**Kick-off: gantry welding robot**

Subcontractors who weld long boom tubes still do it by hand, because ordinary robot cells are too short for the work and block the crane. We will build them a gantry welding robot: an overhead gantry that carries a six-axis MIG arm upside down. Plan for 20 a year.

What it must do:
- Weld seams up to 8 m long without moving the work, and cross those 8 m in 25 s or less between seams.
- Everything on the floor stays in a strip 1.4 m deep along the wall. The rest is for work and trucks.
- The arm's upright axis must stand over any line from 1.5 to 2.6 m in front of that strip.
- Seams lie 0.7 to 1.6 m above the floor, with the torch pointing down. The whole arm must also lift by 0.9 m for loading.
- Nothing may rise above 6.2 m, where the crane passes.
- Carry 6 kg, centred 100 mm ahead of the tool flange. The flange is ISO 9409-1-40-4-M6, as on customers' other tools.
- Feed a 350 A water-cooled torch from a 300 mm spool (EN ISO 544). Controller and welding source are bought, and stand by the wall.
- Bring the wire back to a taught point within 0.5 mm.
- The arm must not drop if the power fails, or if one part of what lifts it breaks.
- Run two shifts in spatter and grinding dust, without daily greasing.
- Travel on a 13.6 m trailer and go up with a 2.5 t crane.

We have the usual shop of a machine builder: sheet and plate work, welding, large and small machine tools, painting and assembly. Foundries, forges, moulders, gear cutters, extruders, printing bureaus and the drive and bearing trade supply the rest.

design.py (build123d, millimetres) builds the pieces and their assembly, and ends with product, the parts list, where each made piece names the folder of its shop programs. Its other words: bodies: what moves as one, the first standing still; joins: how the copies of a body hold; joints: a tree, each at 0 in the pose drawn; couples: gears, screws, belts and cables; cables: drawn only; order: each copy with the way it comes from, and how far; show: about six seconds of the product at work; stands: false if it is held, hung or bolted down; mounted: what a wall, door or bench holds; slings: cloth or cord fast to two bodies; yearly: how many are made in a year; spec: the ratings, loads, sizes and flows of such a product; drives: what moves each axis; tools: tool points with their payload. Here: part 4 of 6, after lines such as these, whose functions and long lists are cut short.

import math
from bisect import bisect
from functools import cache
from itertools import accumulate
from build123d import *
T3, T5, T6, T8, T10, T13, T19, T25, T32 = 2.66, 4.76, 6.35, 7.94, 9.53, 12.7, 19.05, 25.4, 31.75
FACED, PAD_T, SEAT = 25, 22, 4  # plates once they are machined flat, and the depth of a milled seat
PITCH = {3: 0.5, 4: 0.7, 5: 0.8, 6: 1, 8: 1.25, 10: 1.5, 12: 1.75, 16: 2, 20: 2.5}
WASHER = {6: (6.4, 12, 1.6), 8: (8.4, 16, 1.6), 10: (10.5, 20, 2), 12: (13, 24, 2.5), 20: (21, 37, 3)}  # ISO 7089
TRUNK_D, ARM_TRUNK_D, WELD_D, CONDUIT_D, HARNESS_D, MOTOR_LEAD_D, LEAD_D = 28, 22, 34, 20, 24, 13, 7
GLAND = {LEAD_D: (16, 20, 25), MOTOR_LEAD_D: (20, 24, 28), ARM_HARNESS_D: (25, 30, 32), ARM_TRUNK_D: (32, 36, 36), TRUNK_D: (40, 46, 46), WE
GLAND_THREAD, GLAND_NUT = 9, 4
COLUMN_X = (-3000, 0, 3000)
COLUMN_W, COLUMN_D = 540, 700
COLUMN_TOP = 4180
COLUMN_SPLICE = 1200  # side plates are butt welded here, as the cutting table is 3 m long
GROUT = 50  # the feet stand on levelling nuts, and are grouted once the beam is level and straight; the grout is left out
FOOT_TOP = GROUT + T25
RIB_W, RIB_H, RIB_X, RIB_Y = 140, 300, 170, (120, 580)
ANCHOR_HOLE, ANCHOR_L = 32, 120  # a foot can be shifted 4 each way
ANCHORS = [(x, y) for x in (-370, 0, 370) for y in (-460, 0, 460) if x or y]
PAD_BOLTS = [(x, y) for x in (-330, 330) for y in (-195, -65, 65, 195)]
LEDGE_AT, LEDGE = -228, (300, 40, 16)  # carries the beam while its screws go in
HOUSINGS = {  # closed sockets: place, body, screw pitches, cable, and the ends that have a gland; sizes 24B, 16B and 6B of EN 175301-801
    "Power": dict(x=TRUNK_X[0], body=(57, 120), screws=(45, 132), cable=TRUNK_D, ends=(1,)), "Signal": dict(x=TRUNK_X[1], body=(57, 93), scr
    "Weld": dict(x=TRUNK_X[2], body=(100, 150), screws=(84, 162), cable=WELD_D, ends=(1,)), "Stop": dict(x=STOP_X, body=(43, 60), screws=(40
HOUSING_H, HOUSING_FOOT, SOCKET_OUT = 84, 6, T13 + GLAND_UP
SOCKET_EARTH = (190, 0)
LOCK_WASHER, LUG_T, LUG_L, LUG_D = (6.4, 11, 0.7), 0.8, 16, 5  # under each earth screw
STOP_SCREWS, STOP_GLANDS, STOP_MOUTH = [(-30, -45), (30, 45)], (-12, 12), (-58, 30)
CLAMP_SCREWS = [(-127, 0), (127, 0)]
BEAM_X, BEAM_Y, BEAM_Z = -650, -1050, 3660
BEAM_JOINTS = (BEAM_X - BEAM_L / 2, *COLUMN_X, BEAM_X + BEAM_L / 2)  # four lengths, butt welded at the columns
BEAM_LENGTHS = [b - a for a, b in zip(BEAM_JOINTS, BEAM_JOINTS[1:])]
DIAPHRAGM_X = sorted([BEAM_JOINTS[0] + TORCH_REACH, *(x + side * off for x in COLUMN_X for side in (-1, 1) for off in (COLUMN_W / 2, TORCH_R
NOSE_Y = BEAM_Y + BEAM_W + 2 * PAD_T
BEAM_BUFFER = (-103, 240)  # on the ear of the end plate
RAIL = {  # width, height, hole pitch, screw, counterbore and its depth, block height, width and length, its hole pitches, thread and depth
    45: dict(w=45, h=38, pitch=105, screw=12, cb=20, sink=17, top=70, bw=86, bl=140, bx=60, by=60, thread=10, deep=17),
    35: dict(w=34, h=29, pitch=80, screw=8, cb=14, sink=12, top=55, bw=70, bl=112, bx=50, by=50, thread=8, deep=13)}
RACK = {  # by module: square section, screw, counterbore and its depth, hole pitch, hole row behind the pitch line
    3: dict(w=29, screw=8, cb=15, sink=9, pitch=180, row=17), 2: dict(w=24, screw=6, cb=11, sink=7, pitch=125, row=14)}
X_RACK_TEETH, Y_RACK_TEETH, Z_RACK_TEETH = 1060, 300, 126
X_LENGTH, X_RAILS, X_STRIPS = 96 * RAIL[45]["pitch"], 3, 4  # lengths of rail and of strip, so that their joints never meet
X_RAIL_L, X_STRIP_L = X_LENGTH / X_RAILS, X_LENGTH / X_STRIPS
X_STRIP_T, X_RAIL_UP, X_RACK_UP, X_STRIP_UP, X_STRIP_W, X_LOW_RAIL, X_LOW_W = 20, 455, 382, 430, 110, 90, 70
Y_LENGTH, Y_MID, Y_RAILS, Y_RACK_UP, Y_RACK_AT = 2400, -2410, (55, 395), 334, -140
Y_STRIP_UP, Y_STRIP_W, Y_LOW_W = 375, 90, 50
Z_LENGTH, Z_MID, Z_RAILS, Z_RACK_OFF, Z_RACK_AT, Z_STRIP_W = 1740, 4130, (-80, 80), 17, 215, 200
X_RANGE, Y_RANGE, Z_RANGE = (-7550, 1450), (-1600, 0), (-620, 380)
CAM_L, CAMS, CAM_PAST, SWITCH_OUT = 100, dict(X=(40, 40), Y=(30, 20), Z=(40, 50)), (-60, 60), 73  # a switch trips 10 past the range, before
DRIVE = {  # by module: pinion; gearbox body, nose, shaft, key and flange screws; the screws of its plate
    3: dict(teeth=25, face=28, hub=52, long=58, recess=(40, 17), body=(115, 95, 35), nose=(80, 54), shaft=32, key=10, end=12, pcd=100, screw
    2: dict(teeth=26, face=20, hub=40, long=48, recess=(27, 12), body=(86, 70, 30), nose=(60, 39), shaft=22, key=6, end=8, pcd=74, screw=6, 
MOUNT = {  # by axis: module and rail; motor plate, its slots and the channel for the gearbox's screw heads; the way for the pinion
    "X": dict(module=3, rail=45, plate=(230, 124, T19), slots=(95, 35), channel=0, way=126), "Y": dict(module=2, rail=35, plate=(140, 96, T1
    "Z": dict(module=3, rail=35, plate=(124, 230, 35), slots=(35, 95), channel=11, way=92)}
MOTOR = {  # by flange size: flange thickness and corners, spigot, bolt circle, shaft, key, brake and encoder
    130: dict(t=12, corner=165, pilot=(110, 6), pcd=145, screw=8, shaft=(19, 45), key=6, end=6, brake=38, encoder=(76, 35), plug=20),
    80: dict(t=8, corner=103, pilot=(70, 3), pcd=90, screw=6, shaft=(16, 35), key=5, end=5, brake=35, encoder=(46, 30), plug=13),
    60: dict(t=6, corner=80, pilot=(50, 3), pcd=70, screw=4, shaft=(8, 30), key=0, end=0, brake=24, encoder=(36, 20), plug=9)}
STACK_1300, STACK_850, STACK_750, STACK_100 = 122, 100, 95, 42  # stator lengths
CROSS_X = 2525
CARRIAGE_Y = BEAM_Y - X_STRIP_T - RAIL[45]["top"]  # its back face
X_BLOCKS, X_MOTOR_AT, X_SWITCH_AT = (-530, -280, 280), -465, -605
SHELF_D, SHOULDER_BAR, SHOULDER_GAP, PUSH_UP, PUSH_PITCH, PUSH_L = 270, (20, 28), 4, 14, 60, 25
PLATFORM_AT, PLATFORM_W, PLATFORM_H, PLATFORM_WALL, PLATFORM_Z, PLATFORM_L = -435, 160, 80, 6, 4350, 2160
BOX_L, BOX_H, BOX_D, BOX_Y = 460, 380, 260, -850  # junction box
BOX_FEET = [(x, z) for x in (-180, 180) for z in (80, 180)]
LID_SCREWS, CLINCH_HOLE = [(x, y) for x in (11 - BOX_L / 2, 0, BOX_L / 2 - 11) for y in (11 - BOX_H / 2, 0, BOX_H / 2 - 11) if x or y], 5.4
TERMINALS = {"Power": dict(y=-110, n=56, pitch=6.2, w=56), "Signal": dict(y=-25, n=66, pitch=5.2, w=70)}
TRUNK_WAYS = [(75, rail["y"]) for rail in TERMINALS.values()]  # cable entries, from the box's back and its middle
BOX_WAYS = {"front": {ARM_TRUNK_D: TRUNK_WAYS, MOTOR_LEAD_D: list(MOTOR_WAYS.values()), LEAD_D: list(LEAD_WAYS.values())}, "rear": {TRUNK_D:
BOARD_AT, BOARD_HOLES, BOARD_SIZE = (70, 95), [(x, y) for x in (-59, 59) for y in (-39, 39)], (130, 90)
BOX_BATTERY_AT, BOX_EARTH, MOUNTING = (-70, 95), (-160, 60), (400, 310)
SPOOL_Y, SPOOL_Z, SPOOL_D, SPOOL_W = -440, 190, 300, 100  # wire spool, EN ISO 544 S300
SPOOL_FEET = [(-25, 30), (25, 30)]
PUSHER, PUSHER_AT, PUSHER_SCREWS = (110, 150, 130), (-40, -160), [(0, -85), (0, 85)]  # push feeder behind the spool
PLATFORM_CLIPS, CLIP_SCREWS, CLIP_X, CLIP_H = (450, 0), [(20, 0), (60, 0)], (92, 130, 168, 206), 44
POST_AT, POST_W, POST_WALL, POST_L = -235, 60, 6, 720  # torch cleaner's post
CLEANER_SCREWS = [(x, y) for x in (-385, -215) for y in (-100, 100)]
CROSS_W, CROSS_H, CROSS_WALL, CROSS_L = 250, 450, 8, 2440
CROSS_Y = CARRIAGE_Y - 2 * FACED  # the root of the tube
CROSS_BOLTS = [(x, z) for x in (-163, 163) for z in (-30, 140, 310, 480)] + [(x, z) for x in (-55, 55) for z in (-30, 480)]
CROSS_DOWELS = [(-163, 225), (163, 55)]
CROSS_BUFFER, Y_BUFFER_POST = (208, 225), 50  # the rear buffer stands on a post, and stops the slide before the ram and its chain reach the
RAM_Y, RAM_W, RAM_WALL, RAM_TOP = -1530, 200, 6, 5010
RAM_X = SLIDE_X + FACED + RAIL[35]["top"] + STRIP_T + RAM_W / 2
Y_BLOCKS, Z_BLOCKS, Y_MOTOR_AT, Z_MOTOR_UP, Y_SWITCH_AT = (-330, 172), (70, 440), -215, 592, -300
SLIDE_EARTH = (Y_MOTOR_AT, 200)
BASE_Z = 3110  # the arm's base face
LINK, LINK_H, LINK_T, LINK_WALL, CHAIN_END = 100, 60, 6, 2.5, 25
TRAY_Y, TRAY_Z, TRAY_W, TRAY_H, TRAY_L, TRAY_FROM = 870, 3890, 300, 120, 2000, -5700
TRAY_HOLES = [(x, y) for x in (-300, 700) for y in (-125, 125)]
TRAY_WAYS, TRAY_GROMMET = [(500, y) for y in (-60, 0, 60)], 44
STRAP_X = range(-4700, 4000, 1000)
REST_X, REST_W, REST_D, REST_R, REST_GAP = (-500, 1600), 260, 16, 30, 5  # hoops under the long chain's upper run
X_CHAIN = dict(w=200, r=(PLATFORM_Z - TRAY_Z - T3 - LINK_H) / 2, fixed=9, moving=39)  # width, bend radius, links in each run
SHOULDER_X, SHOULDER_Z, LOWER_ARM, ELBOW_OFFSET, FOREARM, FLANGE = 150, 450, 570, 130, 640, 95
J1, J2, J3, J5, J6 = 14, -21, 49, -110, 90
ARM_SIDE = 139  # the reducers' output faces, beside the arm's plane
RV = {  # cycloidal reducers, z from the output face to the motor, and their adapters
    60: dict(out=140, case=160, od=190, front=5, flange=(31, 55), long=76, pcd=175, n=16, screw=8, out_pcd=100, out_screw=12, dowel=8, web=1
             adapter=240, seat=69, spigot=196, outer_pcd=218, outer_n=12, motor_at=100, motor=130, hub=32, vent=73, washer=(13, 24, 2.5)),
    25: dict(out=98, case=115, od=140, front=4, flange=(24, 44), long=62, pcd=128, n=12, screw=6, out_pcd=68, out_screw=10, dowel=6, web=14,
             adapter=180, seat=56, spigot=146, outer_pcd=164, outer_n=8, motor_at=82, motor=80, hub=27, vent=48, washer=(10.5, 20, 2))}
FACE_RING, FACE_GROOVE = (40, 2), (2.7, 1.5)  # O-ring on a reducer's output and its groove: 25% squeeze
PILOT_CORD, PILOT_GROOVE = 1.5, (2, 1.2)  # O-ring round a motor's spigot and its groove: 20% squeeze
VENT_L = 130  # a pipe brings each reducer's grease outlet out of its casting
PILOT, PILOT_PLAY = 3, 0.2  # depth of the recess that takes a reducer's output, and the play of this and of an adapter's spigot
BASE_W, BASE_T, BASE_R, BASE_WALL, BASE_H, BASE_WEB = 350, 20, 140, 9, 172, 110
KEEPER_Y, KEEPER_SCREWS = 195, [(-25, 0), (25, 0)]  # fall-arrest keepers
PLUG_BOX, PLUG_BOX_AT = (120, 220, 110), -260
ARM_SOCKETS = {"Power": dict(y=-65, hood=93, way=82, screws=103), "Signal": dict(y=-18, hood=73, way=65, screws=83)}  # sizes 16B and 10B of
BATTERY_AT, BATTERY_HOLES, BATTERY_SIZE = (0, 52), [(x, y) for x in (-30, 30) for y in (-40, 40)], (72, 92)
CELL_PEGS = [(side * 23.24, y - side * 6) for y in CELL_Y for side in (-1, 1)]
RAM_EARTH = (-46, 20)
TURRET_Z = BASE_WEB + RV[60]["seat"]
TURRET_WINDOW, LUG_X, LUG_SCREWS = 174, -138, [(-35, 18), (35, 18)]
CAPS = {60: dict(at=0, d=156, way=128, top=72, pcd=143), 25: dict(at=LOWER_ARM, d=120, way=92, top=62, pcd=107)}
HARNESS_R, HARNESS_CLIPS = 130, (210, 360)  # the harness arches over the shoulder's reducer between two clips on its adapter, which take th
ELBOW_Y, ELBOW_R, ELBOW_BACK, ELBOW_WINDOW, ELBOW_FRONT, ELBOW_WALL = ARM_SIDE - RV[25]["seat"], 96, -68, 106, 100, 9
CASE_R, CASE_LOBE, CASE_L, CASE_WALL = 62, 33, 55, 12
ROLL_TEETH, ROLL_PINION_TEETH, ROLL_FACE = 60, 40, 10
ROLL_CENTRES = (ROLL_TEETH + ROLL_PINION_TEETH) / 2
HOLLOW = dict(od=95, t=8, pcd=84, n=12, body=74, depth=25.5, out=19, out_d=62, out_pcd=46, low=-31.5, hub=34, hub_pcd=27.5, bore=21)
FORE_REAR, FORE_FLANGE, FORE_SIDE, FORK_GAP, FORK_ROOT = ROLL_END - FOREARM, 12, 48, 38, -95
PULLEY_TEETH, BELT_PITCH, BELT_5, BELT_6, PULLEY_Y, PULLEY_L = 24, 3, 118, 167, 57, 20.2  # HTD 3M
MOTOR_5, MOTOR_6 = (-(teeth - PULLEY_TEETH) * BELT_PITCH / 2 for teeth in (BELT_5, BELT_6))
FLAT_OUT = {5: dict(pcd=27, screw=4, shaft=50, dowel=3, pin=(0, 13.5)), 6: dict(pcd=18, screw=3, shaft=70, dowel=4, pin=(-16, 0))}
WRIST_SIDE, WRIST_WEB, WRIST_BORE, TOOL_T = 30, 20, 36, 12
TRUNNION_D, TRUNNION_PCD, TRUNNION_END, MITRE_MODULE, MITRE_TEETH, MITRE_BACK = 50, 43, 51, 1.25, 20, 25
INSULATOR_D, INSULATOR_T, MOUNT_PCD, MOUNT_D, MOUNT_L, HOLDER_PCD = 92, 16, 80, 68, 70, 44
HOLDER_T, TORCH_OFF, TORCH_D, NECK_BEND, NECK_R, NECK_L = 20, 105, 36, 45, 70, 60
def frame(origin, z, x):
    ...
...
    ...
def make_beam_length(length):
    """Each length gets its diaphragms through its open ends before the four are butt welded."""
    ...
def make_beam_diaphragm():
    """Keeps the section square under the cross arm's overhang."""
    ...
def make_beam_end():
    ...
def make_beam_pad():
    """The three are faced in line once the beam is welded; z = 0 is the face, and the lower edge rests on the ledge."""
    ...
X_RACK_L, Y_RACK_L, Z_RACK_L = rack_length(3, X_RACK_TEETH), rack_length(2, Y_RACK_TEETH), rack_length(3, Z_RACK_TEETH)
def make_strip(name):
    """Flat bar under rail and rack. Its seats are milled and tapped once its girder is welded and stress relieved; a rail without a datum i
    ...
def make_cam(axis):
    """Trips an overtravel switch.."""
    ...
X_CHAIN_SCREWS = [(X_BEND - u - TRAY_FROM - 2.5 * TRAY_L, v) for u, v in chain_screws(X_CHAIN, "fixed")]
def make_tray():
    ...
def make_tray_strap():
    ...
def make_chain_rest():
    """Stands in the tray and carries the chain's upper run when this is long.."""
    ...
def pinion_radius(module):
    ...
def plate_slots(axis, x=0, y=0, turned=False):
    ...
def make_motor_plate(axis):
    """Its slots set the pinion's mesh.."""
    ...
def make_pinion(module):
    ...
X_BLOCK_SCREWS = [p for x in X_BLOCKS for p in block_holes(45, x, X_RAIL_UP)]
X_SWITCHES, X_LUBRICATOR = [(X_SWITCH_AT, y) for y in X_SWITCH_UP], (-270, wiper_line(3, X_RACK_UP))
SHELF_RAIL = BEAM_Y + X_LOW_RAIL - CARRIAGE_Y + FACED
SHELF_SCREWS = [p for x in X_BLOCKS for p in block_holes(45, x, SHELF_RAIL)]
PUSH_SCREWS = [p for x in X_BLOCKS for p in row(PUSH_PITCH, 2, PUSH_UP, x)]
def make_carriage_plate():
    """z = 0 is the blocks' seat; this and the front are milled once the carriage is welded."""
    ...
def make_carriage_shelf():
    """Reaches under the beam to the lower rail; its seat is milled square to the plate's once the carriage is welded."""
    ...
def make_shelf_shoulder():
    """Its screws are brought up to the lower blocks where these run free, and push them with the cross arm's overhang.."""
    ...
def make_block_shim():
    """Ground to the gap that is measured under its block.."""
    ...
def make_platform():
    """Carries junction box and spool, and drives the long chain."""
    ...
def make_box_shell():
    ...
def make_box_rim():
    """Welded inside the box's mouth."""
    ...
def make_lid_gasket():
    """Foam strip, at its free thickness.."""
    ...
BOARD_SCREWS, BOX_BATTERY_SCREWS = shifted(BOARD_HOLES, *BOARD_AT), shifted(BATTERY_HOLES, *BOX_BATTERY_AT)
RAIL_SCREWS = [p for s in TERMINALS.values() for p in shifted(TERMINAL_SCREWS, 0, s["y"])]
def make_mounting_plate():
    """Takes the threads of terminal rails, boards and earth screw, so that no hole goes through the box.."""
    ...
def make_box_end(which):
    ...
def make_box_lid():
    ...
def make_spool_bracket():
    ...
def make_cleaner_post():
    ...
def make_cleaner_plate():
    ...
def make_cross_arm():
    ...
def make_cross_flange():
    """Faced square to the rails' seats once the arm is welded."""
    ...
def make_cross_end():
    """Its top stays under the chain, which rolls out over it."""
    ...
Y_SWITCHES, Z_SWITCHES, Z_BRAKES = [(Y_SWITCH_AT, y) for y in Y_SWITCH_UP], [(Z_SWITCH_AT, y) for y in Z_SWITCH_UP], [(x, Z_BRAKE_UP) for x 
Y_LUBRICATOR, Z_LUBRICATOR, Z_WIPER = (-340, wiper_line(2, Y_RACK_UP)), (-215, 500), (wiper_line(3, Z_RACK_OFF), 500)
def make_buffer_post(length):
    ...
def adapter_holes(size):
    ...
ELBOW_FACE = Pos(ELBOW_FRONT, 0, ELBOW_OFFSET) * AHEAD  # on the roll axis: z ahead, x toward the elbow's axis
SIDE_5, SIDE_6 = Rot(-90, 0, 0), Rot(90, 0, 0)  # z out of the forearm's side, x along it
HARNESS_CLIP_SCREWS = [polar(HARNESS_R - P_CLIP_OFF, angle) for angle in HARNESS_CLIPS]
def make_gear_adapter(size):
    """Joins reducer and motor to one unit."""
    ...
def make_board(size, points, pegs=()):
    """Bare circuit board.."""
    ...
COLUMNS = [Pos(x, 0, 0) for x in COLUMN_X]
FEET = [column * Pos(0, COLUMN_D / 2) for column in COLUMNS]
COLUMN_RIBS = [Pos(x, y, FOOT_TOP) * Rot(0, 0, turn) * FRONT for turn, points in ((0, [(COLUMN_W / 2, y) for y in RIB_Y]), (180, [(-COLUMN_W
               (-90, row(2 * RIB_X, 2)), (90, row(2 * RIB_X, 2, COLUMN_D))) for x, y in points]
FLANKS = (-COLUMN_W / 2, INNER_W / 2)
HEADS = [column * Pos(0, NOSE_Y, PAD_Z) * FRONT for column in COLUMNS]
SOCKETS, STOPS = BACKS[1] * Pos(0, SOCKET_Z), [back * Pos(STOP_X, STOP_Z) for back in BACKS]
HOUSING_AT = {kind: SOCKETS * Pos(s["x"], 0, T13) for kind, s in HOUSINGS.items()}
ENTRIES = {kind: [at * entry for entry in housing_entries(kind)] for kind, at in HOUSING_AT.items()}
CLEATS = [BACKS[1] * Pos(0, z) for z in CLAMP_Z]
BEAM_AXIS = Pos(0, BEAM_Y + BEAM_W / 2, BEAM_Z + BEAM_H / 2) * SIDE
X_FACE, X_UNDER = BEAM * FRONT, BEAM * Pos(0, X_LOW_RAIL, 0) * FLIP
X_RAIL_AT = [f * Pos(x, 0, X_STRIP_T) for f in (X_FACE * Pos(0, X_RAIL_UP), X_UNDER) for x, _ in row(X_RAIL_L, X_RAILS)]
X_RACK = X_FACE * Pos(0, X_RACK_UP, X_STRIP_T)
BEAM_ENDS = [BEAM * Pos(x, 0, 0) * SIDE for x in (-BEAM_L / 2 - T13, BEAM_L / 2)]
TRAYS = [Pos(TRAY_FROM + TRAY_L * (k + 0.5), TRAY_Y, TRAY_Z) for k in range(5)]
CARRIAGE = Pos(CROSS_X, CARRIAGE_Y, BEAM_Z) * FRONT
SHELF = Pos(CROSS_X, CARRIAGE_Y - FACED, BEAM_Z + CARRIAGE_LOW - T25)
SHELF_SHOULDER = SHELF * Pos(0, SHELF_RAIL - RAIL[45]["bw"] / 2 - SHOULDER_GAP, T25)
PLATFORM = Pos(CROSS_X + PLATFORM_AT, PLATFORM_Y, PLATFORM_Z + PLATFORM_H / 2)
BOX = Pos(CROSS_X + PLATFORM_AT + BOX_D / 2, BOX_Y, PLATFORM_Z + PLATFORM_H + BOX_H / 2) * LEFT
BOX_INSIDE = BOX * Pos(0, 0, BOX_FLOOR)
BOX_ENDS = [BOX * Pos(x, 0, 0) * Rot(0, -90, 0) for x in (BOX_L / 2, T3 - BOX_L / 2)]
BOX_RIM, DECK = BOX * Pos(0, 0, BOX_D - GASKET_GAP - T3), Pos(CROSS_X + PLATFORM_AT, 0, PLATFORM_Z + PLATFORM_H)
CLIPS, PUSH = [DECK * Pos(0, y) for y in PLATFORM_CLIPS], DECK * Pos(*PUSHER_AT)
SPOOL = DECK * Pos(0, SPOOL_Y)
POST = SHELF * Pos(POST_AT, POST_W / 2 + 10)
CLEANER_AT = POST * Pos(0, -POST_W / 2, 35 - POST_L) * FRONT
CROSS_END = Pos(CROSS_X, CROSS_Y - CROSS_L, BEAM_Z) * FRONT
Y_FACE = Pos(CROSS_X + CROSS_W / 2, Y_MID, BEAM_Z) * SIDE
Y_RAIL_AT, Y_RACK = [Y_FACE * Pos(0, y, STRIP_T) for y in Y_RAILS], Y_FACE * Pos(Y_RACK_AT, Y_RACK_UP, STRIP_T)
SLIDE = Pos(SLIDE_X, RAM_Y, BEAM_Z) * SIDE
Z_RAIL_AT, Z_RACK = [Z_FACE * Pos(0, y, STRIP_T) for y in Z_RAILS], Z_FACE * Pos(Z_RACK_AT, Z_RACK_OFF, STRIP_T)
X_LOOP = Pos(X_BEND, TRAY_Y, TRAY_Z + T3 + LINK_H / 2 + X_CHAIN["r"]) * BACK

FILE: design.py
def drive_frames(axis, teeth, rack, along):
    """The gearbox's face, and the same turned so that the pinion's teeth stand in the rack's gaps."""
    m = MOUNT[axis]
    module, pitch = m["module"], m["module"] * math.pi
    face = rack * Pos(along, -pinion_radius(module), RAIL[m["rail"]]["top"] + FACED + m["plate"][2]) * FLIP
    gap = (teeth * pitch / 2 - along) % pitch
    return face, face * Rot(0, 0, math.degrees(gap / pinion_radius(module)) - 90)


X_DRIVE, X_PINION = drive_frames("X", X_RACK_TEETH, X_RACK, CROSS_X + X_MOTOR_AT - BEAM_X)
Y_DRIVE, Y_PINION = drive_frames("Y", Y_RACK_TEETH, Y_RACK, RAM_Y + Y_MOTOR_AT - Y_MID - Y_RACK_AT)
Z_DRIVE, Z_PINION = drive_frames("Z", Z_RACK_TEETH, Z_RACK, BEAM_Z + Z_MOTOR_UP - Z_MID - Z_RACK_AT)
BASE = Pos(RAM_X, RAM_Y, BASE_Z) * Rot(0, 0, -90) * FLIP
TURRET = BASE * Rot(0, 0, J1)
LOWER = TURRET * Pos(SHOULDER_X, 0, SHOULDER_Z) * Rot(0, J2, 0)
LOWER_FACE = LOWER * frame((0, ARM_SIDE - PILOT, 0), (0, 1, 0), (0, 0, 1))
ELBOW = LOWER * Pos(0, 0, LOWER_ARM) * Rot(0, J3, 0)
CASE = ELBOW * ELBOW_FACE
ROLL = CASE * Pos(0, 0, CASE_L)
ROLL_MOTOR = CASE * Pos(ROLL_CENTRES, 0)
ROLL_ROTOR = ROLL_MOTOR * Rot(0, 0, 180 / ROLL_PINION_TEETH)
FORE = ELBOW * Pos(FOREARM, 0, ELBOW_OFFSET)
WRIST = FORE * Rot(0, J5, 0)
CROSS_SHAFT = WRIST * SIDE_6 * Rot(0, 0, 180 / MITRE_TEETH)
BEND_UNIT, FLANGE_UNIT = FORE * SIDE_5 * Pos(0, 0, WRIST_SIDE - 2), WRIST * Pos(FLANGE - TOOL_T, 0, 0) * AHEAD * FLIP
WRIST_MOTORS = [FORE * side * Pos(x, 0, FORE_SIDE) for side, x in ((SIDE_5, MOTOR_5), (SIDE_6, MOTOR_6))]
TOOL = WRIST * Pos(FLANGE, 0, 0) * AHEAD * Rot(0, 0, J6)
HOLDER = TOOL * Pos(0, 0, INSULATOR_T + MOUNT_L)
TORCH = HOLDER * Pos(TORCH_OFF, 0)
WIRE_TIP = TORCH * NECK_TURN * Pos(0, 0, TIP_L)
ROLL_SHAFT, ROLL_WHEEL, ROLL_PINION = ROLL * Pos(0, 0, HOLLOW["out"]), ROLL * Pos(0, 0, HOLLOW["low"]), ROLL_ROTOR * Pos(0, 0, 15)
SIDES = [FORE * SIDE_5, FORE * SIDE_6]
PULLEYS = {"J5 motor": WRIST_MOTORS[0] * Pos(0, 0, PULLEY_Y - FORE_SIDE), "J5 input": SIDES[0] * Pos(0, 0, PULLEY_Y),
           "J6 motor": WRIST_MOTORS[1] * Pos(0, 0, PULLEY_Y - FORE_SIDE), "J6 cross": CROSS_SHAFT * Pos(0, 0, PULLEY_Y)}
CAP_AT = {size: LOWER_FACE * Pos(cap["at"], 0, cap["top"]) for size, cap in CAPS.items()}
KEEPERS = [BASE * Rot(0, 0, turn) * Pos(0, KEEPER_Y) for turn in (0, 180)]
FEEDER_PLATE = TURRET * Pos(LUG_X, 0, TURRET_Z) * LEFT
PLUGS = BASE * Pos(PLUG_BOX_AT, 0)

ARM_SOCKET_AT = {kind: PLUGS * Pos(0, s["y"], -PAD_T) * FLIP for kind, s in ARM_SOCKETS.items()}
GREASE_ELBOW = BASE * Pos(0, 0, BASE_WEB - RV[60]["web"]) * Rot(0, 0, -90) * FLIP
Z_GREASE = [SLIDE * Pos(*Z_LUBRICATOR) * FLIP, SLIDE * Pos(*Z_WIPER) * Rot(0, 0, 180) * FLIP]
HOSE_BRACKET = ELBOW * FRONT * Pos(0, 0, -ELBOW_BACK)
EARTHS = {  # bare faces for the protective conductor, and their bodies
    "Column": (SOCKETS * Pos(*SOCKET_EARTH, T13) * Rot(0, 0, 90), "frame"), "Box": (BOX_INSIDE * Pos(*BOX_EARTH), "carriage"),
    "Slide": (SLIDE * Pos(*SLIDE_EARTH, FACED), "slide"), "Ram": (PLUGS * Pos(*RAM_EARTH), "ram")}
GEARS = {  # reducer size, frame of its case, frame of its output, stator length, turn of the motor's plug
    "J1": (60, TURRET * Pos(0, 0, BASE_WEB), BASE * Pos(0, 0, BASE_WEB), STACK_850, 180),
    "J2": (60, TURRET * Pos(SHOULDER_X, ARM_SIDE, SHOULDER_Z) * FRONT, LOWER_FACE * Pos(0, 0, PILOT) * FLIP, STACK_1300, 180),
    "J3": (25, ELBOW * Pos(0, ARM_SIDE, 0) * FRONT, LOWER_FACE * Pos(LOWER_ARM, 0, PILOT) * FLIP, STACK_750, 180)}
HARNESS_CLIP_AT = [GEARS["J2"][1] * Pos(*screw, RV[60]["flange"][1]) * Rot(0, 0, angle) * FLIP for screw, angle in zip(HARNESS_CLIP_SCREWS, HARNESS_CLIPS)]
MOTORS = {  # flange size, stator length, frame of the stator, frame of the rotor, the body that carries it
    "X": (130, STACK_1300, X_DRIVE * Pos(0, 0, gearbox_back(3)) * Rot(0, 0, 180), X_DRIVE * Pos(0, 0, gearbox_back(3)), "carriage"),
    "Y": (80, STACK_750, Y_DRIVE * Pos(0, 0, gearbox_back(2)), Y_DRIVE * Pos(0, 0, gearbox_back(2)), "slide"),
    "Z": (130, STACK_850, Z_DRIVE * Pos(0, 0, gearbox_back(3)), Z_DRIVE * Pos(0, 0, gearbox_back(3)), "slide"),
    **{j: (RV[size]["motor"], stack, case * Pos(0, 0, RV[size]["motor_at"]) * FLIP * Rot(0, 0, turn), case * Pos(0, 0, RV[size]["motor_at"]) * FLIP, "elbow" if j == "J3" else "turret")
       for j, (size, case, _, stack, turn) in GEARS.items()},
    "J4": (60, STACK_100, ROLL_MOTOR * Rot(0, 0, 180), ROLL_ROTOR, "elbow"),
    "J5": (60, STACK_100, WRIST_MOTORS[0] * Rot(0, 0, 90), WRIST_MOTORS[0], "forearm"),
    "J6": (60, STACK_100, WRIST_MOTORS[1] * Rot(0, 0, 90), WRIST_MOTORS[1], "forearm")}
SLIDES = {"X": (X_DRIVE, X_PINION), "Y": (Y_DRIVE, Y_PINION), "Z": (Z_DRIVE, Z_PINION)}


def on(base, points, z=0, flip=False):
    """Places at the points of a frame, at height z; flip turns each upside down."""
    return [base * Pos(x, y, z) * (FLIP if flip else Location()) for x, y in points]


def each(frames, *args, **words):
    return [place for base in frames for place in on(base, *args, **words)]


def up(place, z):
    return place * Pos(0, 0, z)


def chain_bolts(loop, chain, run):
    side = 1 if run == "fixed" else -1
    return on(loop * FRONT, chain_screws(chain, run), side * (chain["r"] + LINK_H / 2 - LINK_T), side > 0)


def box_entries(cable, inside=False):
    """The junction box's entries for that cable, z away from the wall."""
    return on(BOX_ENDS[0], BOX_WAYS["front"].get(cable, []), T3 * inside, not inside) + on(BOX_ENDS[1], BOX_WAYS["rear"].get(cable, []), T3 * (not inside), inside)


def grub(hub, z):
    """A set screw whose tip bears on the flat of an 8 mm shaft."""
    return hub * Pos(0, 0, z) * AHEAD * Pos(0, 0, 7.5)


def spot(place, x=0, y=0, z=0):
    return list((place * Pos(x, y, z)).position)


def way(place, x=0, y=0, z=1):
    return [round(v, 6) for v in (place * Pos(x, y, z)).position - place.position]


# ---- The parts list: each line of the assembly enters its piece, and the place and body of each copy
PIECES, COPIES, REACH = {}, {}, {}
ORANGE, BLACK, PALE = "#e8502a paint", "black paint", "light grey paint"
S235, S355, ALU, A356 = "mild steel S235", "structural steel S355", "aluminium 6061-T6", "aluminium A356"


def fit(name, carrier, shape, places, entry):
    places = places if isinstance(places, list) else [places]
    PIECES[name], REACH[name] = entry, shape.bounding_box(optimal=False).size
    carriers = carrier if isinstance(carrier, list) else [carrier] * len(places)
    COPIES.update({f"{name}-{k}": (name, *pair) for k, pair in enumerate(zip(carriers, places), 1)})
    return [place * shape for place in places]


def made(name, carrier, shape, places, material=S235, finish=ORANGE, folder=None):
    return fit(name, carrier, shape, places, {"folder": folder or name.lower().replace(" ", "_"), "material": material, "finish": finish})


def bought(name, carrier, shape, places, sold_as, grams, finish="steel", material="steel", threads=(), **more):
    return fit(name, carrier, shape, places, {"bought": sold_as, "grams": round(grams, 1), "finish": finish, "material": material, **({"threads": threads} if threads else {}), **more})


def screws(name, carrier, d, length, places):
    return fit(name, carrier, make_cap_screw(d, length), places, {"bought": f"ISO4762 M{d}x{length}"})


def dowels(name, carrier, d, length, places):
    return fit(name, carrier, make_dowel(d, length), places, {"bought": f"ISO2338 {d}x{length}"})


def washers(name, carrier, d, places):
    return fit(name, carrier, make_washer(*WASHER[d]), places, {"bought": f"ISO7089 M{d}"})


def o_ring(name, carrier, bore, cord, place):
    return fit(name, carrier, make_o_ring(bore, cord), place, {"bought": f"ORING {bore}x{cord}"})


def earth(part):
    name, carriers, at = f"Earth {part}", [carrier for _, carrier in EARTHS.values()], lambda z: [up(place, z) for place, _ in EARTHS.values()]
    return {
        "lock washer": lambda: bought(name, carriers, make_washer(*LOCK_WASHER), at(0), "serrated lock washer DIN 6798 A M6", 0.4, "zinc steel"),
        "lug": lambda: bought(name, carriers, make_earth_lug(), at(LOCK_WASHER[2]), "ring cable lug DIN 46234, M6, 6 mm2", 1.7, "nickel", "copper"),
        "screw": lambda: screws(name, carriers, 6, 8, at(LOCK_WASHER[2] + LUG_T))}[part]()


def spacer(name, length, z):
    return bought(name, "cross shaft", make_washer(8, 11, length), up(CROSS_SHAFT, z), f"inner ring spacer 8 x 11 x {length}", 0.35 * length)


def set_screw(name, carrier, hub, z):
    return fit(name, carrier, make_set_screw(4, 4), grub(hub, z), {"bought": "ISO4026 M4x4"})


def thread(d, z0, z1, points=((0, 0),), male=False, pitch=None, at=Location()):
    return [{"male": male, "d": d, "pitch": pitch or PITCH[d], "from": spot(at, x, y, z0), "to": spot(at, x, y, z1)} for x, y in points]


def rail(name, carrier, size, length, places):
    return bought(name, carrier, make_rail(size, length), places, f"profile rail {size}, {length:.0f} long", {45: 10.4, 35: 6.3}[size] * length, "blackened steel", "bearing steel 100Cr6")


def runner(name, carrier, size, places):
    s = RAIL[size]
    return bought(name, carrier, make_guide_block(size), places, f"ball guide block {size} with scrapers and long-term lubrication units", {45: 2700, 35: 1450}[size], "steel", "bearing steel 100Cr6",
                  thread(s["thread"], s["top"], s["top"] - s["deep"], block_holes(size)))


def rack(name, carrier, module, teeth, places):
    return bought(name, carrier, make_rack(module, teeth), places, f"hardened and ground gear rack, module {module}, {teeth} teeth, in matched lengths", {3: 5.7, 2: 4}[module] * rack_length(module, teeth), "blackened steel")


def buffer(name, carrier, d, height, stud, places):
    return bought(name, carrier, make_buffer(d, height, stud), places, f"{'cellular ' * (height > d)}rubber end buffer {d} x {height}, stud M{stud}", d * d * height / (1600 if height > d else 800), "black rubber", "rubber", thread(stud, 0, -12, male=True))


def switches(name, carrier, places):
    return bought(name, carrier, make_switch(), places, "fail-safe inductive limit switch M12, 24 V, two normally closed outputs, with a T-plug for wiring in series", 45, "nickel", "brass", thread(12, 0, -SWITCH_OUT, male=True, pitch=1))


def lubricator(name, carrier, place):
    return bought(name, carrier, make_lubricator(), place, "automatic grease cartridge 250 ml", 480, "black plastic", "PA6", thread(12, 0, -10, male=True))


def wiper(name, carrier, reach, place):
    return bought(name, carrier, make_wiper(reach), place, "felt rack wiper on a stem M12", 45, "grey felt", "felt", thread(12, 0, -10, male=True))


def hose_elbow(name, carrier, d, places):
    return bought(name, carrier, make_hose_elbow(d), places, f"swivel elbow M{d} for a 6 mm grease hose", 2 * d + 4, "nickel", "brass", thread(d, 0, -5.5, male=True))


def glands(name, carrier, cable, places):
    d = GLAND[cable][0]
    return bought(name, carrier, make_gland(cable), places, f"brass cable gland M{d} x 1.5 with seal and strain relief, IP68", d * d / 9, "nickel", "brass", thread(d, 0, -GLAND_THREAD, male=True, pitch=1.5))


def gland_nuts(name, cable, carrier="carriage", places=None):
    d = GLAND[cable][0]
    return bought(name, carrier, make_gland_nut(cable), places or box_entries(cable, True), f"gland lock nut M{d} x 1.5", d * d / 70, "nickel", "brass", thread(d, 0, GLAND_NUT, pitch=1.5))


def housing(kind, sold_as, grams, material="aluminium"):
    threads = [t for entry in housing_entries(kind) for t in thread(GLAND[HOUSINGS[kind]["cable"]][0], 0, -GLAND_THREAD - 3, pitch=1.5, at=entry)]
    return bought(f"{kind} socket", "frame", make_housing(kind), HOUSING_AT[kind], sold_as, grams, "grey paint" if material == "aluminium" else "black plastic", material, threads)


def arm_socket(kind, sold_as, grams):
    return bought(f"Arm {kind.lower()} socket", "ram", make_arm_socket(kind), ARM_SOCKET_AT[kind], sold_as, grams, "grey paint", "aluminium")


def terminals(kind, sold_as, grams):
    return bought(f"{kind} rail", "carriage", make_terminals(kind), BOX_INSIDE * Pos(0, TERMINALS[kind]["y"]), sold_as, grams, "grey plastic", "PA6")


def chain(name, carrier, loop, s):
    length = LINK * (s["fixed"] + s["moving"]) + math.pi * s["r"]
    return bought(name, carrier, make_chain(s), loop, f"cable chain {s['w']} x {LINK_H}, R {s['r']:.0f}, with separators, end brackets and strain relief combs", s["w"] / 80 * length, "black plastic", "PA6", flexible=True)


def grommet(name, carrier, d, panel, places):
    return bought(name, carrier, make_grommet(d, panel), places, f"rubber grommet {d}", d * (panel + 6) / 70, "black rubber", "rubber")


def standoffs(name, carrier, places):
    return bought(name, carrier, make_standoff(), places, "hexagon standoff M3 x 10, male and female", 2, "brass", "brass", thread(3, 0, -6, male=True) + thread(3, 10, 3))


def ring(name, carrier, sizes, outer, places):
    """Both rings are pressed, so each bearing has the wider clearance C3."""
    sold_as, grams = {8: ("deep groove ball bearing 698-2RS C3", 7), 50: ("deep groove ball bearing 61810-2RS C3", 52), 60: ("deep groove ball bearing 61812-2RS C3", 104)}[sizes[0]]
    return bought(name, carrier, make_bearing_ring(*sizes, outer), places, sold_as, grams * (0.55 if outer else 0.45), "steel", "bearing steel 100Cr6")


SERVOS = {STACK_1300: ("1.3 kW, 8.3 N m", 19.6, 9000), STACK_850: ("850 W, 5.4 N m", 12.7, 7500), STACK_750: ("750 W, 2.4 N m", 3.8, 3300), STACK_100: ("100 W, 0.32 N m", 0.4, 900)}  # rating, brake torque, grams


def motor(axis, part):
    size, stack, case, shaft, carrier = MOTORS[axis]
    m, (rating, brake, grams) = MOTOR[size], SERVOS[stack]
    make, share = {"stator": (make_motor_stator, 0.55), "rotor": (make_motor_rotor, 0.2), "brake": (make_motor_brake, 0.2), "encoder": (make_motor_encoder, 0.05)}[part]
    end = thread(m["end"], m["shaft"][1], m["shaft"][1] - 3.5 * m["end"]) if part == "rotor" and m["end"] else ()
    return bought(f"{axis} {part}", f"{axis} rotor" if part == "rotor" else carrier, make(size, stack), shaft if part == "rotor" else case,
                  f"AC servo motor 200 V, {rating}, with oil seal, 24 V brake of {brake} N m and absolute encoder ({axis})", share * grams, "steel" if part == "rotor" else BLACK, "steel", end)


def motor_screws(axis):
    size, _, case, _, carrier = MOTORS[axis]
    return screws(f"{axis} motor screw", carrier, MOTOR[size]["screw"], {130: 25, 80: 16, 60: 14 if axis == "J4" else 10}[size], on(case, motor_holes(size), -MOTOR[size]["t"], True))


RATIO = dict(X=25, Y=20, Z=40, J1=121, J2=102, J3=105, J4=50, J5=80, J6=50)


def gearbox(axis, part):
    """A part of a slide's drive."""
    module, (face, turned) = MOUNT[axis]["module"], SLIDES[axis]
    s, name, carrier, back, end = DRIVE[module], f"{axis} {part}", MOTORS[axis][4], gearbox_back(module), shaft_end(module)
    sold_as, grams, washer = f"planetary gearbox {s['body'][0]}, {RATIO[axis]}:1 ({axis})", {3: 8000, 2: 3500}[module], {3: (13, 37, 3), 2: (8.4, 24, 2)}[module]
    screw, ring = MOTOR[s["motor"]]["screw"], MOUNT[axis]["plate"][2] - MOUNT[axis]["channel"]
    return {
        "gearbox": lambda: bought(name, carrier, make_gearbox_housing(module), face, sold_as, 0.65 * grams, BLACK, "steel",
                                  thread(s["screw"], 0, -2.5 * s["screw"], circle(s["pcd"], 4, 45)) + thread(screw, back, back + 2.5 * screw, motor_holes(s["motor"]))),
        "sun shaft": lambda: bought(name, f"{axis} rotor", make_gearbox_input(module), face, sold_as, 0.1 * grams),
        "output shaft": lambda: bought(name, f"{axis} pinion", make_gearbox_output(module), turned, sold_as, 0.25 * grams, threads=thread(s["end"], end, end - 2.8 * s["end"])),
        "motor plate": lambda: made(name, carrier, make_motor_plate(axis), face),
        "gearbox screw": lambda: screws(name, carrier, s["screw"], {3: 40, 2: 25}[module], on(face, circle(s["pcd"], 4, 45), ring)),
        "plate washer": lambda: washers(name, carrier, s["slot"], on(face, plate_slots(axis), 0, True)),
        "plate screw": lambda: screws(name, carrier, s["slot"], dict(X=40, Y=30, Z=55)[axis], on(face, plate_slots(axis), -WASHER[s["slot"]][2], True)),
        "pinion": lambda: made(name, f"{axis} pinion", make_pinion(module), up(turned, s["nose"][1] + 1), "case-hardening steel 16MnCr5", "steel", f"pinion_{module}"),
        "end washer": lambda: bought(name, f"{axis} pinion", make_washer(*washer), up(turned, end + 0.5), f"large washer ISO 7093 M{s['end']}", {3: 22, 2: 6}[module]),
        "end screw": lambda: screws(name, f"{axis} pinion", s["end"], {3: 30, 2: 20}[module], up(turned, end + 0.5 + washer[2]))}[part]()


def reducer(axis, part):
    """A part of one of the arm's three large joints; a recess centres the reducer's output, one dowel clocks it, and the screws carry the torque."""
    size, case, out, *_ = GEARS[axis]
    s, name, carrier, link, big = RV[size], f"{axis} {part}", MOTORS[axis][4], "ram" if axis == "J1" else "lower arm", size == 60
    sold_as, grams = f"cycloidal reducer {s['od']}, {RATIO[axis]}:1, with main bearings and lip seal ({axis})", 9300 if big else 4400
    vent = case * Pos(-s["vent"], 0, s["motor_at"] + VENT_L)
    return {
        "reducer case": lambda: bought(name, carrier, make_rv_case(size), case, sold_as, 0.45 * grams, "blackened steel"),
        "reducer output": lambda: bought(name, link, make_rv_output(size), out, sold_as, 0.523 * grams, threads=thread(s["out_screw"], 0, 2.2 * s["out_screw"], circle(s["out_pcd"], 6))),
        "input gear": lambda: bought(name, f"{axis} rotor", make_rv_input(size), case, sold_as, 0.027 * grams),
        "gear screw": lambda: screws(name, f"{axis} rotor", MOTOR[s["motor"]]["end"], 40, up(case, rv_gear_face(size) - 28) * FLIP),
        "O-ring": lambda: o_ring(name, carrier, s["case"] - 4, 2.5, up(case, s["long"] - 10.3)),
        "motor O-ring": lambda: o_ring(name, carrier, MOTOR[s["motor"]]["pilot"][0], PILOT_CORD, up(case, s["motor_at"] - PILOT_GROOVE[1] / 2)),
        "output O-ring": lambda: o_ring(name, link, *FACE_RING, up(out, FACE_GROOVE[1] / 2)),
        "vent pipe": lambda: bought(name, carrier, make_vent_pipe(), up(vent, -VENT_L), f"lubrication extension pipe M6, {VENT_L} long", 42, "zinc steel",
                                    threads=thread(6, 0, -8, male=True) + thread(6, VENT_L, VENT_L - 13)),
        "vent washer": lambda: bought(name, carrier, make_washer(6.2, 10, 1), vent, "copper sealing washer DIN 7603 A 6 x 10", 0.4, "copper", "copper"),
        "vent screw": lambda: screws(name, carrier, 6, 10, up(vent, 1)),
        "output washer": lambda: washers(name, link, s["out_screw"], on(out, circle(s["out_pcd"], 6), -s["web"], True)),
        "adapter": lambda: made(name, carrier, make_gear_adapter(size), case, ALU, folder=f"gear_adapter_{size}"),
        "case screw": lambda: screws(name, carrier, s["screw"], 40 if big else 30, on(case, circle(s["pcd"], s["n"]), s["flange"][0], True)),
        "adapter screw": lambda: screws(name, carrier, s["screw"], 30 if big else 25, on(case, adapter_holes(size), s["flange"][1], True)),
        "output screw": lambda: screws(name, link, s["out_screw"], 35 if big else 30, on(out, circle(s["out_pcd"], 6), -s["web"] - s["washer"][2], True)),
        "dowel": lambda: dowels(name, link, s["dowel"], 24 if big else 20, on(out, [polar(s["out_pcd"] / 2, 90)], -13 if big else -9)),
        "grease nipple": lambda: bought(name, link, make_grease_nipple(), up(out, -s["web"]) * FLIP, "grease nipple DIN 71412 A M6", 4, "zinc steel", threads=thread(6, 0, -5.5, male=True))}[part]()


HOLLOW_UNIT = f"hollow strain wave reducer 20, {RATIO['J4']}:1, with crossed roller bearing"
FLAT_UNIT = {axis: f"flat strain wave reducer 17, {RATIO[f'J{axis}']}:1, with crossed roller bearing" for axis in FLAT_OUT}
MIG_TORCH, STOP_STATION = "water-cooled MIG robot torch 350 A, 45 degree neck", "emergency stop station, 2 NC, 24 V, with two cable glands"


def pulley(name, carrier):
    return bought(f"{name} pulley", carrier, make_pulley("motor" in name), PULLEYS[name], f"timing pulley HTD 3M, {PULLEY_TEETH} teeth, bore 8, one flange", 14, "aluminium", "aluminium",
                  thread(4, 4, 8, at=Pos(0, 0, 16.5) * AHEAD))


def belt(name, side, teeth):
    return bought(name, "forearm", make_belt(teeth), up(side, PULLEY_Y + 6.35), f"timing belt HTD {teeth * BELT_PITCH}-3M-9", teeth / 14, "black rubber", "rubber")


def mitre(name, carrier, place):
    return bought(name, carrier, make_mitre_gear(), place, f"hardened mitre gear, module {MITRE_MODULE}, {MITRE_TEETH} teeth", 28, threads=thread(4, 4, 9, at=Pos(0, 0, MITRE_BACK - 4) * AHEAD))


if __name__ == "__main__":
    assembly = Compound(children=[
        *made("Foot plate", "frame", make_foot_plate(), [up(f, GROUT) for f in FEET], S355),  # Foot plate
        *bought("Anchor", "frame", make_anchor(), each(FEET, ANCHORS), "bonded anchor M24", 425, "zinc steel", threads=thread(24, 0, ANCHOR_L, male=True, pitch=3)),  # Anchor
        *bought("Levelling nut", "frame", make_anchor_nut(), each(FEET, ANCHORS, GROUT, True), "collar nut M24", 150, "zinc steel", threads=thread(24, 0, 26, pitch=3)),  # Levelling nut
        *bought("Anchor nut", "frame", make_anchor_nut(), each(FEET, ANCHORS, FOOT_TOP), "collar nut M24", 150, "zinc steel", threads=thread(24, 0, 26, pitch=3)),  # Anchor nut
        *made("Lower side", "frame", make_plate(COLUMN_D, COLUMN_SPLICE - FOOT_TOP, T6), [f * Pos(x, 0, FOOT_TOP) * SIDE for f in FEET for x in FLANKS]),  # Lower side
        *made("Lower wall", "frame", make_plate(INNER_W, COLUMN_SPLICE - FOOT_TOP, T6), [c * p for c in COLUMNS for p in (Pos(0, T6, FOOT_TOP) * FRONT, Pos(0, COLUMN_D - T6, FOOT_TOP) * BACK)]),  # Lower wall
        *made("Column rib", "frame", make_rib(RIB_W, RIB_H), [c * rib for c in COLUMNS for rib in COLUMN_RIBS], folder="rib"),  # Column rib
        *made("Diaphragm", "frame", make_diaphragm(), [up(f, COLUMN_SPLICE) for f in FEET]),  # Diaphragm
        *made("Column side", "frame", make_column_side(), [c * Pos(x, 0, COLUMN_SPLICE) * SIDE for c in COLUMNS for x in FLANKS]),  # Column side
        *made("Column front", "frame", make_column_front(), [up(c, COLUMN_SPLICE) for c in COLUMNS]),  # Column front
        *made("Column back", "frame", make_column_back(), [c * Pos(0, COLUMN_D - T6, COLUMN_SPLICE) * BACK for c in COLUMNS]),  # Column back
        *made("Column cap", "frame", make_plate(COLUMN_W, COLUMN_D - NOSE_Y, T6), [c * Pos(0, NOSE_Y, COLUMN_TOP) for c in COLUMNS]),  # Column cap
        *made("Head pad", "frame", make_head_pad(), HEADS, S355),  # Head pad
        *made("Ledge", "frame", make_plate(*LEDGE), each(HEADS, [(0, LEDGE_AT - LEDGE[1])], T25)),  # Ledge
        *made("Tray bracket", "frame", make_tray_bracket(), [c * Pos(0, COLUMN_D, TRAY_Z - POST_W / 2) * BACK for c in COLUMNS]),  # Tray bracket
        *made("Socket plate", "frame", make_socket_plate(), SOCKETS),  # Socket plate
        *housing("Power", "heavy-duty connector 24B in a closed surface housing, IP65, 690 V: 15 poles 40 A, 36 poles 16 A and a leading earth contact", 750),  # Power socket
        *housing("Signal", "heavy-duty connector 16B in a closed surface housing, IP65: 72 poles 10 A and a leading earth contact", 600),  # Signal socket
        *housing("Stop", "heavy-duty connector 6B in a closed surface housing, IP65: 6 poles 16 A", 330),  # Stop socket
        *housing("Weld", "closed, insulated terminal box for a weld pack: 500 A socket, gas and two water couplings, control socket", 1600, "PA6"),  # Weld socket
        *glands("Socket gland", "frame", TRUNK_D, ENTRIES["Power"] + ENTRIES["Signal"]),  # Socket gland
        *glands("Weld gland", "frame", WELD_D, ENTRIES["Weld"]),  # Weld gland
        *glands("Stop gland", "frame", LEAD_D, ENTRIES["Stop"]),  # Stop gland
        *earth("lock washer"),  # Earth lock washer
        *earth("lug"),  # Earth lug
        *earth("screw"),  # Earth screw
        *screws("Socket screw", "frame", 5, 16, on(SOCKETS, SOCKET_SCREWS, T13 + HOUSING_FOOT)),  # Socket screw
        *bought("Cleat", "frame", make_cleat(), CLEATS, "three-way cable cleat", 450, "black plastic", "PP"),  # Cleat
        *screws("Cleat screw", "frame", 6, 16, each(CLEATS, CLAMP_SCREWS, 10)),  # Cleat screw
        *bought("Stop box", "frame", make_stop_box(), STOPS, STOP_STATION, 190, "yellow plastic", "PC"),  # Stop box
        *bought("Stop button", "frame", make_stop_button(), STOPS, STOP_STATION, 40, "red plastic", "PC"),  # Stop button
        *screws("Stop box screw", "frame", 5, 12, each(STOPS, STOP_SCREWS, 5)),  # Stop box screw
        *made("Beam left", "frame", make_beam_length(BEAM_LENGTHS[0]), up(BEAM_AXIS, BEAM_JOINTS[0]), S355),  # Beam left
        *made("Beam span", "frame", make_beam_length(BEAM_LENGTHS[1]), [up(BEAM_AXIS, x) for x in BEAM_JOINTS[1:3]], S355),  # Beam span
        *made("Beam right", "frame", make_beam_length(BEAM_LENGTHS[3]), up(BEAM_AXIS, BEAM_JOINTS[3]), S355),  # Beam right
        *made("Beam diaphragm", "frame", make_beam_diaphragm(), [up(BEAM_AXIS, x) for x in DIAPHRAGM_X]),  # Beam diaphragm
        *made("Beam end", "frame", make_beam_end(), BEAM_ENDS),  # Beam end
        *made("Beam pad", "frame", make_beam_pad(), [up(head, PAD_T) for head in HEADS], S355),  # Beam pad
        *washers("Pad washer", "frame", 20, each(HEADS, PAD_BOLTS, 0, True)),  # Pad washer
        *screws("Pad screw", "frame", 20, 45, each(HEADS, PAD_BOLTS, -WASHER[20][2], True)),  # Pad screw
        *made("X strip", "frame", make_strip("X"), on(X_FACE, row(X_STRIP_L, X_STRIPS, X_STRIP_UP)), finish="dark grey paint"),  # X strip
        *made("X low strip", "frame", make_strip("X low"), on(X_UNDER, row(X_STRIP_L, X_STRIPS)), finish="steel"),  # X low strip
        *made("X cam", "frame", make_cam("X"), on(X_FACE, [(CROSS_X - BEAM_X + x + end + past, y) for (x, y), end, past in zip(X_SWITCHES, X_RANGE, CAM_PAST)])),  # X cam
        *rail("X rail", "frame", 45, X_RAIL_L, X_RAIL_AT),  # X rail
        *screws("X rail screw", "frame", 12, 35, each(X_RAIL_AT, rail_holes(45, X_RAIL_L), RAIL[45]["h"] - RAIL[45]["sink"])),  # X rail screw
        *rack("X rack", "frame", 3, X_RACK_TEETH, X_RACK),  # X rack
        *screws("X rack screw", "frame", 8, 35, on(X_RACK, rack_holes(3, X_RACK_L), RACK[3]["w"] - RACK[3]["sink"])),  # X rack screw
        *buffer("X buffer", "frame", 80, 120, 12, on(BEAM_ENDS[0], [BEAM_BUFFER], T13) + on(BEAM_ENDS[1], [BEAM_BUFFER], 0, True)),  # X buffer
        *made("Tray", "frame", make_tray(), TRAYS, finish=PALE),  # Tray
        *made("Tray strap", "frame", make_tray_strap(), [Pos(x, TRAY_Y, TRAY_Z - T5) for x in STRAP_X], finish="dark grey paint"),  # Tray strap
        *made("Chain rest", "frame", make_chain_rest(), [Pos(x, TRAY_Y, TRAY_Z + T3) for x in REST_X], finish=PALE),  # Chain rest
        *screws("Tray screw", "frame", 6, 10, on(Pos(0, TRAY_Y, TRAY_Z), [(x, y) for x in COLUMN_X for _, y in TRAY_HOLES[:2]], T3)),  # Tray screw
        *grommet("Tray grommet", "frame", TRAY_GROMMET, T3, on(TRAYS[2], TRAY_WAYS)),  # Tray grommet
        *chain("X chain", "frame", X_LOOP, X_CHAIN),  # X chain
        *screws("X chain anchor screw", "frame", 6, 20, chain_bolts(X_LOOP, X_CHAIN, "fixed")),  # X chain anchor screw
        *fit("X chain anchor nut", "frame", make_lock_nut(), on(TRAYS[2], X_CHAIN_SCREWS, 0, True), {"bought": "ISO7040 M6"}),  # X chain anchor nut
        *screws("X chain driver screw", "carriage", 6, 12, chain_bolts(X_LOOP, X_CHAIN, "moving")),  # X chain driver screw
        *runner("X block", "carriage", 45, on(X_FACE, [(CROSS_X - BEAM_X + x, X_RAIL_UP) for x in X_BLOCKS], X_STRIP_T) + on(X_UNDER, [(CROSS_X - BEAM_X + x, 0) for x in X_BLOCKS], X_STRIP_T)),  # X block

        *made("Carriage plate", "carriage", make_carriage_plate(), CARRIAGE, S355),  # Carriage plate
        *made("Carriage shelf", "carriage", make_carriage_shelf(), SHELF, S355),  # Carriage shelf
        *made("Shelf shoulder", "carriage", make_shelf_shoulder(), SHELF_SHOULDER),  # Shelf shoulder
        *made("Block shim", "carriage", make_block_shim(), on(SHELF, [(x, SHELF_RAIL) for x in X_BLOCKS], T25 - SEAT), finish="steel"),  # Block shim
        *fit("Push screw", "carriage", make_set_screw(10, PUSH_L), on(SHELF_SHOULDER * FRONT, PUSH_SCREWS, PUSH_L - SHOULDER_GAP), {"bought": f"ISO4026 M10x{PUSH_L}"}),  # Push screw
        *screws("X block screw", "carriage", 10, 40, on(CARRIAGE, X_BLOCK_SCREWS, FACED) + on(SHELF, SHELF_SCREWS, 0, True)),  # X block screw
        *made("Platform", "carriage", make_platform(), PLATFORM),  # Platform
        *made("Platform rib", "carriage", make_rib(RIB_W, RIB_H), frame((CROSS_X + PLATFORM_AT, CARRIAGE_Y + SEAT, PLATFORM_Z), (1, 0, 0), (0, 0, -1)), folder="rib"),  # Platform rib
        *made("Platform cap", "carriage", make_plate(PLATFORM_W, PLATFORM_H, T3), [PLATFORM * Pos(0, y, -PLATFORM_H / 2) * f for y, f in ((0, FRONT), (PLATFORM_L, BACK))]),  # Platform cap
        *made("Cleaner post", "carriage", make_cleaner_post(), POST),  # Cleaner post
        *made("Cleaner plate", "carriage", make_cleaner_plate(), CLEANER_AT),  # Cleaner plate
        *bought("Torch cleaner", "carriage", make_cleaner(), CLEANER_AT * Pos(-300, 0, T8), "torch cleaning station 24 V with wire cutter", 9000, BLACK, "aluminium"),  # Torch cleaner
        *screws("Cleaner screw", "carriage", 8, 16, on(CLEANER_AT, CLEANER_SCREWS, T8 + 8)),  # Cleaner screw
        *made("Box shell", "carriage", make_box_shell(), BOX),  # Box shell
        *made("Box front", "carriage", make_box_end("front"), BOX_ENDS[0]),  # Box front
        *made("Box rear", "carriage", make_box_end("rear"), BOX_ENDS[1]),  # Box rear
        *made("Mounting plate", "carriage", make_mounting_plate(), up(BOX, T3)),  # Mounting plate
        *made("Box rim", "carriage", make_box_rim(), BOX_RIM),  # Box rim
        *fit("Lid nut", "carriage", make_clinch_nut(), on(BOX_RIM, LID_SCREWS, 0, True), {"bought": "CLINCH M4"}),  # Lid nut
        *bought("Lid gasket", "carriage", make_lid_gasket(), up(BOX_RIM, T3), "self-adhesive EPDM foam strip 10 x 3", 8, "black rubber", "foam"),  # Lid gasket
        *made("Box lid", "carriage", make_box_lid(), up(BOX, BOX_D)),  # Box lid
        *screws("Lid screw", "carriage", 4, 12, on(BOX, LID_SCREWS, BOX_D + T3)),  # Lid screw
        *screws("Box screw", "carriage", 6, 10, on(BOX * FRONT, BOX_FEET, BOX_H / 2 - T3, True)),  # Box screw
        *glands("Trunk gland", "carriage", TRUNK_D, box_entries(TRUNK_D)),  # Trunk gland
        *gland_nuts("Trunk gland nut", TRUNK_D),  # Trunk gland nut
        *glands("Arm trunk gland", "carriage", ARM_TRUNK_D, box_entries(ARM_TRUNK_D)),  # Arm trunk gland
        *gland_nuts("Arm trunk gland nut", ARM_TRUNK_D),  # Arm trunk gland nut
        *glands("Motor gland", "carriage", MOTOR_LEAD_D, box_entries(MOTOR_LEAD_D)),  # Motor gland
        *gland_nuts("Motor gland nut", MOTOR_LEAD_D),  # Motor gland nut
        *glands("Lead gland", "carriage", LEAD_D, box_entries(LEAD_D)),  # Lead gland
        *gland_nuts("Lead gland nut", LEAD_D),  # Lead gland nut
        *bought("Trunk clip", "carriage", make_trunk_clip(), CLIPS, "stacking cable clamp, four ways", 140, "black plastic", "PP"),  # Trunk clip
        *screws("Trunk clip screw", "carriage", 6, 16, each(CLIPS, CLIP_SCREWS, 10)),  # Trunk clip screw
        *terminals("Power", "terminal rail 500 V 32 A, 56 ways, nine of them earth terminals", 750),  # Power rail
        *terminals("Signal", "terminal rail 24 V 10 A, 66 double-deck terminals, with shield clamps and fuse terminals", 950),  # Signal rail
        *screws("Terminal screw", "carriage", 5, 14, on(BOX_INSIDE, RAIL_SCREWS, 7.5)),  # Terminal screw
        *standoffs("Interlock standoff", "carriage", on(BOX_INSIDE, BOARD_SCREWS + BOX_BATTERY_SCREWS)),  # Interlock standoff
        *made("Interlock board", "carriage", make_board(BOARD_SIZE, tuple(BOARD_HOLES)), BOX_INSIDE * Pos(*BOARD_AT, 10), "FR4", "green"),  # Interlock board
        *screws("Interlock screw", "carriage", 3, 6, on(BOX_INSIDE, BOARD_SCREWS + BOX_BATTERY_SCREWS, 11.6)),  # Interlock screw
        *made("Gantry battery board", "carriage", make_board(BATTERY_SIZE, tuple(BATTERY_HOLES), tuple(CELL_PEGS)), BOX_INSIDE * Pos(*BOX_BATTERY_AT, 10), "FR4", "green", "battery_board"),  # Gantry battery board
        *made("Spool bracket", "carriage", make_spool_bracket(), SPOOL),  # Spool bracket
        *screws("Spool bracket screw", "carriage", 6, 14, on(SPOOL, [(v + 15, u) for u, v in SPOOL_FEET], T6)),  # Spool bracket screw
        *bought("Wire spool", "carriage", make_spool(), up(SPOOL, SPOOL_Z) * LEFT, "spool holder with 15 kg of welding wire", 17000, "black plastic", "steel", thread(12, 0, 30)),  # Wire spool
        *screws("Spool screw", "carriage", 12, 30, SPOOL * Pos(T6, 0, SPOOL_Z) * SIDE),  # Spool screw
        *bought("Push feeder", "carriage", make_pusher(), PUSH, "force-controlled wire push feeder 42 V 100 W", 3800, BLACK, "aluminium"),  # Push feeder
        *screws("Push feeder screw", "carriage", 6, 12, on(PUSH, PUSHER_SCREWS, 6)),  # Push feeder screw
        *switches("X switch", "carriage", on(CARRIAGE, X_SWITCHES, FACED)),  # X switch
        *lubricator("X lubricator", "carriage", on(CARRIAGE, [X_LUBRICATOR], FACED)),  # X lubricator
        *wiper("X wiper", "carriage", RAIL[45]["top"] - SEAT - 2, on(CARRIAGE, [X_LUBRICATOR], -SEAT, True)),  # X wiper
        *gearbox("X", "gearbox"),  # X gearbox
        *gearbox("X", "sun shaft"),  # X sun shaft
        *gearbox("X", "output shaft"),  # X output shaft
        *gearbox("X", "motor plate"),  # X motor plate
        *gearbox("X", "gearbox screw"),  # X gearbox screw
        *gearbox("X", "plate washer"),  # X plate washer
        *gearbox("X", "plate screw"),  # X plate screw
        *gearbox("X", "pinion"),  # X pinion
        *gearbox("X", "end washer"),  # X end washer
        *gearbox("X", "end screw"),  # X end screw
        *motor("X", "stator"),  # X stator
        *motor("X", "rotor"),  # X rotor
        *motor("X", "brake"),  # X brake
        *motor("X", "encoder"),  # X encoder
        *motor_screws("X"),  # X motor screw
        *made("Cross arm", "carriage", make_cross_arm(), Pos(CROSS_X, CROSS_Y, BEAM_Z + CROSS_H / 2), S355),  # Cross arm
        *made("Cross flange", "carriage", make_cross_flange(), up(CARRIAGE, FACED), S355),  # Cross flange
        *made("Cross end", "carriage", make_cross_end(), CROSS_END),  # Cross end
        *made("Y buffer post", "carriage", make_buffer_post(Y_BUFFER_POST), on(CARRIAGE, [CROSS_BUFFER], 2 * FACED)),  # Y buffer post
        *screws("Cross screw", "carriage", 16, 50, on(CARRIAGE, CROSS_BOLTS, 2 * FACED)),  # Cross screw
        *dowels("Cross dowel", "carriage", 12, 40, on(CARRIAGE, CROSS_DOWELS, 2)),  # Cross dowel
        *made("Y strip", "carriage", make_strip("Y"), Y_FACE * Pos(0, Y_STRIP_UP), finish="steel"),  # Y strip
        *made("Y low strip", "carriage", make_strip("Y low"), Y_FACE * Pos(0, Y_RAILS[0]), finish="steel"),  # Y low strip
        *made("Y cam", "carriage", make_cam("Y"), on(Y_FACE, [(RAM_Y - Y_MID + x + end + past, y) for (x, y), end, past in zip(Y_SWITCHES, Y_RANGE, CAM_PAST)])),  # Y cam
        *rail("Y rail", "carriage", 35, Y_LENGTH, Y_RAIL_AT),  # Y rail
